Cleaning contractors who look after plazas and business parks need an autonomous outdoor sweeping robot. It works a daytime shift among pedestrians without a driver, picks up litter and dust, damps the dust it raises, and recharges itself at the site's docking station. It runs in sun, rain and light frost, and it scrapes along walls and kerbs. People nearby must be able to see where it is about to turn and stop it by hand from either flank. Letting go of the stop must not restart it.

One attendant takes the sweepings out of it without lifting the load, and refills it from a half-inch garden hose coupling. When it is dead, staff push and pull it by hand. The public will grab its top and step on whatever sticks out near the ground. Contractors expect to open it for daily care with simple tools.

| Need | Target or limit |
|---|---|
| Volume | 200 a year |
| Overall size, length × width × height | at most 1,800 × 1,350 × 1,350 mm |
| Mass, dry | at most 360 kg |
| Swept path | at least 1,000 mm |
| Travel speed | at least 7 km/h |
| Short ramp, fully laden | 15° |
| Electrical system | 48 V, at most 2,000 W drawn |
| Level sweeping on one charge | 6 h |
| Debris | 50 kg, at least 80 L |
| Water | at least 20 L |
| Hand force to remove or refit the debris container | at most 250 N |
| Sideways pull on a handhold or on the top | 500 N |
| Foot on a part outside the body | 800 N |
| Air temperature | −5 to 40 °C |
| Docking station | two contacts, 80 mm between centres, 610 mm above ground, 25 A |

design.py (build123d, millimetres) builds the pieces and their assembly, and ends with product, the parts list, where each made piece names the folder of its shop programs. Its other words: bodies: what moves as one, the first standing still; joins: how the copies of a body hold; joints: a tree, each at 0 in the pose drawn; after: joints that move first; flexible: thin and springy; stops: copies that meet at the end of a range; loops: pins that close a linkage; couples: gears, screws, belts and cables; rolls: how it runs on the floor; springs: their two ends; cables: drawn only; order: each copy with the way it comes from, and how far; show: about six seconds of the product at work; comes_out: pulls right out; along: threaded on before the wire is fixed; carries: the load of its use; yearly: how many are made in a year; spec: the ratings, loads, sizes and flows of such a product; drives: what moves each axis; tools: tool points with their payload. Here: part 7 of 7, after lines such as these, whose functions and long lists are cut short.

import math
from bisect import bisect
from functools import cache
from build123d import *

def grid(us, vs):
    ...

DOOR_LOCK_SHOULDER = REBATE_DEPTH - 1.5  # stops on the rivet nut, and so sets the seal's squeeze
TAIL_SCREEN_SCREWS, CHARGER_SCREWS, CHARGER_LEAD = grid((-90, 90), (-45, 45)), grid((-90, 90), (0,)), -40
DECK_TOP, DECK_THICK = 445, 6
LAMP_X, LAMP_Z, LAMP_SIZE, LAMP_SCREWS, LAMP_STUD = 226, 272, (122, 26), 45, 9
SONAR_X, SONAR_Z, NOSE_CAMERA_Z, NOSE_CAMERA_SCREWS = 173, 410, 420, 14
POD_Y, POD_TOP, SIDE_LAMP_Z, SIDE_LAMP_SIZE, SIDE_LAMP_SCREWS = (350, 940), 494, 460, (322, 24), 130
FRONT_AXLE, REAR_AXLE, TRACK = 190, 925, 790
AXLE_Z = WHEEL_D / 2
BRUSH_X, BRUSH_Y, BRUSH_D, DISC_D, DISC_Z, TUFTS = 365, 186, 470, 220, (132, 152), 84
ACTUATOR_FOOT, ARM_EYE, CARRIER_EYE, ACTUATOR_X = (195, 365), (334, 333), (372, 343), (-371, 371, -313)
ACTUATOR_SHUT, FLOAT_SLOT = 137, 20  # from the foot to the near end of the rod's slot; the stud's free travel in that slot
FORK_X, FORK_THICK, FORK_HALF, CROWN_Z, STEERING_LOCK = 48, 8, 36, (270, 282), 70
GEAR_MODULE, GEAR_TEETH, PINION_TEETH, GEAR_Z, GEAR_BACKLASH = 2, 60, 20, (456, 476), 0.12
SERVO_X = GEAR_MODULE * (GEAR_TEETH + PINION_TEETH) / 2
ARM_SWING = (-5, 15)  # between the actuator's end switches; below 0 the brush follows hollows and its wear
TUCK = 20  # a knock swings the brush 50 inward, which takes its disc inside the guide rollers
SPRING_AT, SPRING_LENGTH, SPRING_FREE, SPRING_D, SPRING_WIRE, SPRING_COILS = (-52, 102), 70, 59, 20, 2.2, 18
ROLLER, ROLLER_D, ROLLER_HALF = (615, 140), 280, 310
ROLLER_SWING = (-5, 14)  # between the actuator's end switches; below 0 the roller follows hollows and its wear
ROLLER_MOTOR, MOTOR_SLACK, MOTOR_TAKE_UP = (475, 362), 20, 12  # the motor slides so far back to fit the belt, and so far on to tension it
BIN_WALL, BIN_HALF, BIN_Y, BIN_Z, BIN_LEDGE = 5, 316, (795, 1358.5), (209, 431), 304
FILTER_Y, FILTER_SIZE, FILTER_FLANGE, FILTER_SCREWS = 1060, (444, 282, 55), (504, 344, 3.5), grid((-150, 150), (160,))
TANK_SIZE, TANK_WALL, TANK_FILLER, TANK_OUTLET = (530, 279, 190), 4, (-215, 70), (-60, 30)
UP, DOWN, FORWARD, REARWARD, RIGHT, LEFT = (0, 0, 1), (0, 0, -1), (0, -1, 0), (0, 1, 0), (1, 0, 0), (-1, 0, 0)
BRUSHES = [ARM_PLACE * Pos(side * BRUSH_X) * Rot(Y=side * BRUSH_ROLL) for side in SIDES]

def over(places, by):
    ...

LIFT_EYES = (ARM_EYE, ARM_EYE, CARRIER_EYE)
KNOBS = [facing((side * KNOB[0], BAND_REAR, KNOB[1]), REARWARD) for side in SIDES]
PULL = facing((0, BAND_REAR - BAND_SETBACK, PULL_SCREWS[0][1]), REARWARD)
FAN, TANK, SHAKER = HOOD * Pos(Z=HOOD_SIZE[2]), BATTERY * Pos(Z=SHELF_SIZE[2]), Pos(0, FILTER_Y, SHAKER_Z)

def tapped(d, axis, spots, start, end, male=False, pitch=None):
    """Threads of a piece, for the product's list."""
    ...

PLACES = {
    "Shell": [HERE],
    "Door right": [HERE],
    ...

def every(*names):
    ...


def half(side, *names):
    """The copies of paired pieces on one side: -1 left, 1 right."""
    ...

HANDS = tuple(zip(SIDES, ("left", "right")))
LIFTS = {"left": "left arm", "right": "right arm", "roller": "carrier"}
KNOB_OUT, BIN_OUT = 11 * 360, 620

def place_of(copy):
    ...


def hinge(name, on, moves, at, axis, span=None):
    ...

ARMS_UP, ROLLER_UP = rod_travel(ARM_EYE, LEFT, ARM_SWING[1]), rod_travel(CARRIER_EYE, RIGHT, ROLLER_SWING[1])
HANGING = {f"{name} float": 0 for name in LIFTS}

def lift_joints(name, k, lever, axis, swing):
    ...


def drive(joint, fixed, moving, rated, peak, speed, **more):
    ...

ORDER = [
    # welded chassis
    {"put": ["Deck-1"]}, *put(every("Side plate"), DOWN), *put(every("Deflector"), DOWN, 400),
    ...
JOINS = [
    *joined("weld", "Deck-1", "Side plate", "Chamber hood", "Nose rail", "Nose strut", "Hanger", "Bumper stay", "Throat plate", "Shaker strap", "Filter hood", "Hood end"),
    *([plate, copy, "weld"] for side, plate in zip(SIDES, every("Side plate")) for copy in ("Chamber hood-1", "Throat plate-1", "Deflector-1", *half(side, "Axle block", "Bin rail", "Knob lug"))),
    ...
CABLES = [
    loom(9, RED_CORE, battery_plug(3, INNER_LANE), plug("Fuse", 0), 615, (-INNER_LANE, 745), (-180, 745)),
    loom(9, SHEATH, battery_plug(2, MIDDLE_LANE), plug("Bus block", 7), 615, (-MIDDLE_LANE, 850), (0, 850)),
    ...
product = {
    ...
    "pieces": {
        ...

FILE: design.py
        "Head camera": {"bought": "bullet camera 19 mm, 12 V 1 W", "material": "aluminium", "finish": "#8d8a6c paint", "grams": 40},
        "Speaker": {"bought": "sealed speaker 45 mm, 4 ohm 5 W", "material": "plastic", "finish": "black plastic", "grams": 45},
        "Antenna": {"bought": "self-adhesive satellite antenna 3.3 V", "material": "plastic", "finish": "black plastic", "grams": 45},
        "Shell nut": {"bought": "blind rivet nut M6, flat head, sheet 3-5.5, steel", "material": "zinc steel", "finish": "zinc steel", "grams": 4.7, "threads": tapped(6, "Z", [(0, 0)], -10, -16.5)},
        "Shell spacer": {"folder": "shell_spacer", "material": "aluminium 6061-T6", "finish": "aluminium"},
        "Shell washer": {"bought": "penny washer M6, 20 x 1.5", "material": "zinc steel", "finish": "zinc steel", "grams": 3.3},
        "Shell screw": {"bought": "ISO4762 M6x35 with locking patch"},
        "Door nut": {"bought": "blind rivet nut M6, flat head, sheet 3-5.5, steel", "material": "zinc steel", "finish": "zinc steel", "grams": 4.7, "threads": tapped(6, "Z", [(0, 0)], -10, -16.5)},
        "Door lock": {"bought": "screw lock for a triangular key 8 (DIN 22417), shrouded head 22, shoulder 10 x 9.5, M6 x 28", "material": "stainless steel", "finish": "chrome", "grams": 22, "threads": tapped(6, "Z", [(0, 0)], -DOOR_LOCK_SHOULDER, -28, True)},
        "Handle post": {"folder": "handle_post", "material": "acetal (POM)", "finish": "black plastic"},
        "Handle washer": {"bought": "penny washer M6, 25 x 1.5", "material": "zinc steel", "finish": "zinc steel", "grams": 5},
        "Handle screw": {"bought": "ISO7380 M6x40"},
        "Bezel nut": {"bought": "blind rivet nut M6, flat head, sheet 3-5.5, steel", "material": "zinc steel", "finish": "zinc steel", "grams": 4.7, "threads": tapped(6, "Z", [(0, 0)], -10, -16.5)},
        "Bezel screw": {"bought": "ISO7380 M6x22"},
        "Bar strip": {"bought": "self-adhesive LED strip 24 V 6 W, white", "material": "silicone", "finish": "white plastic", "grams": 25},
        "Stop body": {"bought": "emergency stop button 22 mm, low 38 mm head, twist release, 2 NC", "material": "PA6", "finish": "black plastic", "grams": 42, "threads": tapped(22, "Z", [(0, 0)], -0.5, -16, True, 1.5)},
        "Stop head": {"bought": "emergency stop button 22 mm, low 38 mm head, twist release, 2 NC", "material": "PA6", "finish": "#c0232e plastic", "grams": 14},
        "Key switch": {"bought": "key switch 22 mm, 60 V 10 A, with its key", "material": "PA6 and brass", "finish": "black plastic", "grams": 48, "threads": tapped(22, "Z", [(0, 0)], -0.5, -16, True, 1.5)},
        "Reset button": {"bought": "flush push button 22 mm, 1 NO, 24 V, IP67", "material": "PA6", "finish": "blue plastic", "grams": 30, "threads": tapped(22, "Z", [(0, 0)], -0.5, -16, True, 1.5)},
        "Switch nut": {"bought": "panel nut M22 x 1.5", "material": "PA6", "finish": "grey plastic", "grams": 4, "threads": tapped(22, "Z", [(0, 0)], 0, 5, pitch=1.5)},
        "Grip sleeve": {"bought": "steel spacer 22 x 8.4 x 5", "material": "zinc steel", "finish": "zinc steel", "grams": 13},
        "Grip washer": {"bought": "penny washer M8, 32 x 2", "material": "zinc steel", "finish": "zinc steel", "grams": 12},
        "Grip screw": {"bought": "ISO4762 M8x30 with locking patch"},
        "Tail screen": {"bought": "outdoor touch screen 9 inch, 12 V 8 W", "material": "aluminium and glass", "finish": "black paint", "grams": 750, "threads": tapped(4, "Z", TAIL_SCREEN_SCREWS, 0, 10)},
        "Screen washer": {"bought": "large washer ISO7093 M4, 12 x 1", "material": "zinc steel", "finish": "zinc steel", "grams": 0.8},
        "Screen screw": {"bought": "ISO7380 M4x14"},
        "Charging block": {"bought": "charging contact block 48 V 25 A, dead until docked", "material": "PA6 and copper", "finish": "copper", "grams": 420, "threads": tapped(5, "Z", CHARGER_SCREWS, 0, 12)},
        "Charging washer": {"bought": "large washer ISO7093 M5, 15 x 1", "material": "zinc steel", "finish": "zinc steel", "grams": 1.2},
        "Charging screw": {"bought": "ISO7380 M5x16"},
        "Tail sonar": {"bought": "ultrasonic sensor 5 V in a rubber sleeve", "material": "rubber EPDM", "finish": "#202024 rubber", "grams": 15},
        "Nose sonar": {"bought": "ultrasonic sensor 5 V in a rubber sleeve", "material": "rubber EPDM", "finish": "#202024 rubber", "grams": 15},
        "Camera": {"bought": "wide-angle panel camera M16, 12 V 1 W", "material": "aluminium", "finish": "black paint", "grams": 30, "threads": tapped(16, "Z", [(0, 0)], 0, -24, True, 1)},
        "Camera nut": {"bought": "panel nut M16 x 1", "material": "brass", "finish": "nickel", "grams": 4, "threads": tapped(16, "Z", [(0, 0)], 0, 4, pitch=1)},
        "Side band screw": {"bought": "ISO7380 M5x8 with locking patch"},
        "Front band screw": {"bought": "ISO4762 M5x10 with locking patch"},
        "Front band nut": {"bought": "CLINCH M5"},
        "Corner screw": {"bought": "ISO7380 M8x20 with locking patch"},
        "Guide pin": {"folder": "guide_pin", "material": "stainless steel 303", "finish": "stainless steel"},
        "Plate screw": {"bought": "ISO7380 M4x10"},
        "Plate nut": {"bought": "ISO10511 M4"},
        "Nose camera": {"bought": "wide-angle camera 12 V 2 W in a sealed case", "material": "aluminium", "finish": "#57565b paint", "grams": 70, "threads": tapped(4, "Z", grid((-NOSE_CAMERA_SCREWS, NOSE_CAMERA_SCREWS), (0,)), 0, 9)},
        "Nose camera screw": {"bought": "ISO7380 M4x8"},
        "Bumper lamp": {"bought": "LED work lamp 24 V 3 W, 122 x 26, on two M4 studs", "material": "PC", "finish": "#b9b6b8 plastic", "grams": 45, "threads": tapped(4, "Z", grid((-LAMP_SCREWS, LAMP_SCREWS), (0,)), 0, -LAMP_STUD, True)},
        "Bumper lamp nut": {"bought": "ISO10511 M4"},
        "Bumper lamp frame": {"folder": "bumper_lamp_frame", "material": "rubber EPDM", "finish": "black rubber"},
        "Side lamp": {"bought": "LED turn signal 24 V 3 W, 322 x 24, on two M4 studs", "material": "PC", "finish": "#eef0f8 plastic", "grams": 90, "threads": tapped(4, "Z", grid((-SIDE_LAMP_SCREWS, SIDE_LAMP_SCREWS), (0,)), 0, -LAMP_STUD, True)},
        "Side lamp nut": {"bought": "ISO10511 M4"},
        "Side lamp frame": {"folder": "side_lamp_frame", "material": "PA12", "finish": "#57565b paint"},
        "Nozzle": {"bought": "bulkhead mist nozzle M10 x 1 with anti-drip check valve and 6 mm barb", "material": "stainless steel", "finish": "stainless steel", "grams": 22, "threads": tapped(10, "Z", [(0, 0)], 0, -12, True, 1)},
        "Nozzle nut": {"bought": "panel nut M10 x 1", "material": "stainless steel", "finish": "stainless steel", "grams": 3, "threads": tapped(10, "Z", [(0, 0)], 0, 4, pitch=1)},
        "Cover tab": {"folder": "cover_tab", "material": "mild steel S235", "finish": "#57565b paint"},
        "Cover lock": {"bought": "knurled panel screw 30, M6 x 10", "material": "stainless steel", "finish": "stainless steel", "grams": 25, "threads": tapped(6, "Z", [(0, 0)], 0, -10, True)},
        "Cover washer": {"bought": "large washer ISO7093 M6, 18 x 1.6", "material": "zinc steel", "finish": "zinc steel", "grams": 2.8},
        "Cover screw": {"bought": "ISO7380 M6x16"},
        "Panel screw": {"bought": "TAPPING 4.8x13"},
        "Seam strap": {"folder": "seam_strap", "material": "mild steel S235", "finish": "#57565b paint"},
        "Seam screw": {"bought": "TAPPING 4.8x13"},
    },
    "bodies": {
        "frame": every("Deck"),
        "front wheel": every("Front tyre", "Front rim", "Wheel bearing outer ring"),
        "left wheel": half(-1, "Rear tyre", "Rear rim", "Half shaft", "Rear hub key", "Rear hub", "Rear hub washer", "Rear hub screw", "Wheel bolt"),
        "right wheel": half(1, "Rear tyre", "Rear rim", "Half shaft", "Rear hub key", "Rear hub", "Rear hub washer", "Rear hub screw", "Wheel bolt"),
        "left brush": half(-1, "Brush disc", "Bristles", "Brush shaft", "Brush hub", "Brush screw", "Brush pin", "Brush clip"),
        "right brush": half(1, "Brush disc", "Bristles", "Brush shaft", "Brush hub", "Brush screw", "Brush pin", "Brush clip"),
        "fork": every("Stem bearing inner ring", "Stem sleeve", "Fork crown", "Fork leg", "Stem", "Stem key", "Steering gear", "Stem nut", "Magnet holder", "Stem magnet", "Front axle", "Wheel bearing inner ring", "Axle spacer", "Axle bolt"),
        "pinion": every("Servo shaft", "Pinion key", "Steering pinion", "Pinion screw"),
        "left arm": every("Brush arm left") + half(-1, "Arm hub", "Arm stud", "Arm inner bush", "Arm outer bush", "Arm clip", "Tuck hub", "Hub web", "Tuck lower bush", "Tuck upper bush", "Tuck stop", "Tuck spring"),
        "right arm": every("Brush arm right") + half(1, "Arm hub", "Arm stud", "Arm inner bush", "Arm outer bush", "Arm clip", "Tuck hub", "Hub web", "Tuck lower bush", "Tuck upper bush", "Tuck stop", "Tuck spring"),
        **{f"{hand} plate": half(side, "Brush plate", "Kingpin", "Kingpin washer", "Kingpin screw", "Brush gearbox", "Brush motor", "Gearbox screw") for side, hand in HANDS},
        "left actuator": half(-1, "Brush actuator"),
        "right actuator": half(1, "Brush actuator"),
        "left rod": half(-1, "Brush actuator rod"),
        "right rod": half(1, "Brush actuator rod"),
        "roller actuator": every("Roller actuator"),
        "roller rod": every("Roller actuator rod"),
        **{f"{name} runner": [copy] for name, copy in zip(LIFTS, every("Runner"))},
        "carrier": every("Carrier clip", "Drive arm", "Lift lever", "Idler arm", "Idler screw", "Guard post", "Belt guard", "Guard screw", "Carrier tube", "Carrier hub", "Carrier stud", "Carrier bush", "Bearing cup", "Cup screw", "Roller bearing outer ring", "Cup circlip", "Roller motor", "Roller motor screw", "Belt"),
        "roller": every("Roller bearing inner ring", "Idler stub", "Drive stub", "Roller key", "Roller pulley", "Stub washer", "Stub screw", "Roller core", "Roller bristles"),
        "roller rotor": every("Roller motor shaft", "Motor key", "Motor pulley", "Motor washer", "Motor pulley screw"),
        "bin": every("Bin", "Bin fascia", "Fascia nut", "Fascia screw", "Bin pull", "Pull screw", "Bin axle", "Bin axle washer", "Skid nut", "Bin skid", "Skid screw", "Bin wheel sleeve", "Bin wheel washer", "Bin wheel screw", "Bin tag", "Tag screw"),
        "left knob": half(-1, "Bin knob"),
        "right knob": half(1, "Bin knob"),
        "impeller": every("Impeller"),
        **{copy.lower(): [copy] for copy in every("Guide roller", "Small guide roller", "Bin wheel")},
    },
    "joins": JOINS,
    "joints": [
        hinge("steering", "frame", "fork", (0, FRONT_AXLE, DECK_TOP), UP, (-STEERING_LOCK, STEERING_LOCK)),
        hinge("pinion", "frame", "pinion", (SERVO_X, FRONT_AXLE, DECK_TOP), UP),
        hinge("front wheel", "fork", "front wheel", (0, FRONT_AXLE, AXLE_Z), RIGHT),
        *(hinge(f"{hand} wheel", "frame", f"{hand} wheel", (side * TRACK / 2, REAR_AXLE, AXLE_Z), RIGHT) for side, hand in HANDS),
        *(joint for k, (_, hand) in enumerate(HANDS) for joint in lift_joints(hand, k, f"{hand} arm", LEFT, ARM_SWING)),
        *(hinge(f"{hand} tuck", f"{hand} arm", f"{hand} plate", tuple(hub.position), tuple(Plane(hub).z_dir * -side), (0, TUCK)) for (side, hand), hub in zip(HANDS, PLACES["Tuck hub"])),
        *(hinge(f"{hand} brush", f"{hand} plate", f"{hand} brush", tuple(disc.position), tuple(Plane(disc).z_dir * -side)) for (side, hand), disc in zip(HANDS, over(BRUSHES, DISC_Z[1]))),
        *lift_joints("roller", 2, "carrier", RIGHT, ROLLER_SWING),
        hinge("roller", "carrier", "roller", (0, *ROLLER), LEFT),  # its underside runs forward, and throws the litter up the hood and over the top
        hinge("roller rotor", "carrier", "roller rotor", (0, *ROLLER_MOTOR), LEFT),
        hinge("fan", "frame", "impeller", (0, FILTER_Y, DECK_TOP), DOWN),
        *(hinge(copy.lower(), "frame", copy.lower(), tuple(place_of(copy).position), UP) for copy in every("Guide roller", "Small guide roller")),
        *({"name": f"{hand} knob", "type": "screw", "on": "frame", "moves": f"{hand} knob", "at": tuple(knob.position), "axis": REARWARD, "pitch": 1, "range": (0, KNOB_OUT), "comes_out": True} for (_, hand), knob in zip(HANDS, KNOBS)),
        *(hinge(copy.lower(), "bin", copy.lower(), tuple(place_of(copy).position), RIGHT) for copy in every("Bin wheel")),
        {"name": "bin", "type": "slide", "on": "frame", "moves": "bin", "at": tuple(PULL.position), "axis": REARWARD, "range": (0, BIN_OUT), "comes_out": True, "after": {f"{hand} knob": KNOB_OUT for _, hand in HANDS}},
    ],
    "loops": [{"between": [f"{name} runner", lever], "at": (x, *eye), "axis": RIGHT} for (name, lever), x, eye in zip(LIFTS.items(), ACTUATOR_X, LIFT_EYES)],
    "stops": [
        *({"joint": f"{hand} tuck", "at": angle, "between": half(side, "Brush plate", "Tuck stop")} for side, hand in HANDS for angle in (0, TUCK)),
        *({"joint": f"{name} float", "at": end, "between": pair} for name, *pair in zip(LIFTS, every("Runner"), every("Brush actuator rod", "Roller actuator rod")) for end in (0, FLOAT_SLOT)),
    ],
    "springs": [{"copy": copy, "from": [f"{hand} arm", tuple(place.position)], "to": [f"{hand} plate", tuple((place * Pos(Z=SPRING_LENGTH)).position)]}
                for (_, hand), copy, place in zip(HANDS, every("Tuck spring"), PLACES["Tuck spring"])],
    "couples": [
        {"follows": "pinion", "drive": "steering", "ratio": -GEAR_TEETH / PINION_TEETH, "between": ["Steering pinion-1", "Steering gear-1"]},
        {"follows": "roller rotor", "drive": "roller", "between": ["Motor pulley-1", "Roller pulley-1"], "belt": "Belt-1"},
    ],
    "rolls": {"along": FORWARD, "wheels": [["front wheel", "Front tyre-1"], ["left wheel", "Rear tyre-1"], ["right wheel", "Rear tyre-2"]]},
    # One motor drives both wheels through the differential; the 15 degree ramp is a short climb, on its peak torque.
    # Each lift runs from one end switch to the other: up to travel, down to let its brush float.
    "drives": [
        drive("steering", "Servo-1", "Servo shaft-1", 43, 120, 60),
        *(drive(f"{hand} wheel", "Transaxle-1", *half(side, "Half shaft"), 24, 72, 980, brake=True, **{"with": f"{other} wheel"}) for (side, hand), (_, other) in zip(HANDS, HANDS[::-1])),
        *(drive(f"{hand} brush", *half(side, "Brush gearbox", "Brush shaft"), 6, 12, 600) for side, hand in HANDS),
        *(drive(f"{hand} lift", *half(side, "Brush actuator", "Brush actuator rod"), 1000, 1000, 10) for side, hand in HANDS),
        drive("roller lift", "Roller actuator-1", "Roller actuator rod-1", 1000, 1000, 10),
        drive("roller", "Roller motor-1", "Roller motor shaft-1", 16, 32, 2700),
        drive("fan", "Fan-1", "Impeller-1", 0.4, 0.8, 16800),
    ],
    "tools": [{"on": "Bin-1", "at": (0, sum(BIN_Y) / 2, BIN_Z[0]), "payload_kg": 50}],
    "cables": CABLES,
    "order": ORDER,
    "show": [
        {"light": True, "move": {"left lift": ARMS_UP, "right lift": ARMS_UP, "roller lift": ROLLER_UP, **HANGING, "roll": 150}, "seconds": 1},
        {"move": {"left lift": 0, "right lift": 0, "roller lift": 0, **HANGING, "steering": 45}, "seconds": 1},
        {"move": {"steering": -45, "left brush": 360, "right brush": 360, "roller": 720, "fan": 1440}, "seconds": 1.5, "steady": True},
        {"move": {"steering": 0, "left brush": 540, "right brush": 540, "roller": 1080, "fan": 2160}, "seconds": 0.7, "steady": True},
        {"move": {"right tuck": TUCK, "left brush": 720, "right brush": 720, "roller": 1440, "fan": 2880}, "seconds": 0.5, "steady": True},
        {"move": {"right tuck": 0, "roll": 1200, "left brush": 1440, "right brush": 1440, "roller": 2880, "fan": 5760}, "seconds": 2.5, "steady": True},
    ],
    "carries": [{"on": ["Bin-1"], "newtons": 500}, {"on": ["Tank-1"], "newtons": 250}],
    # 2000 W is the most that it draws; level sweeping takes about 700 W, which gives the 6 hours
    "spec": {"size": [1630, 1200, 1220], "grams": 320000, "volts": 48, "watts": 2000, "run_hours": 6,
             "flows": [{"of": "water", "bar": 0.02, "in": tuple((TANK * Pos(*TANK_FILLER, TANK_SIZE[2] - 20)).position), "out": tuple((PLACES["Tank outlet"][0] * Pos(Z=14)).position), "bore": 4}]},
}
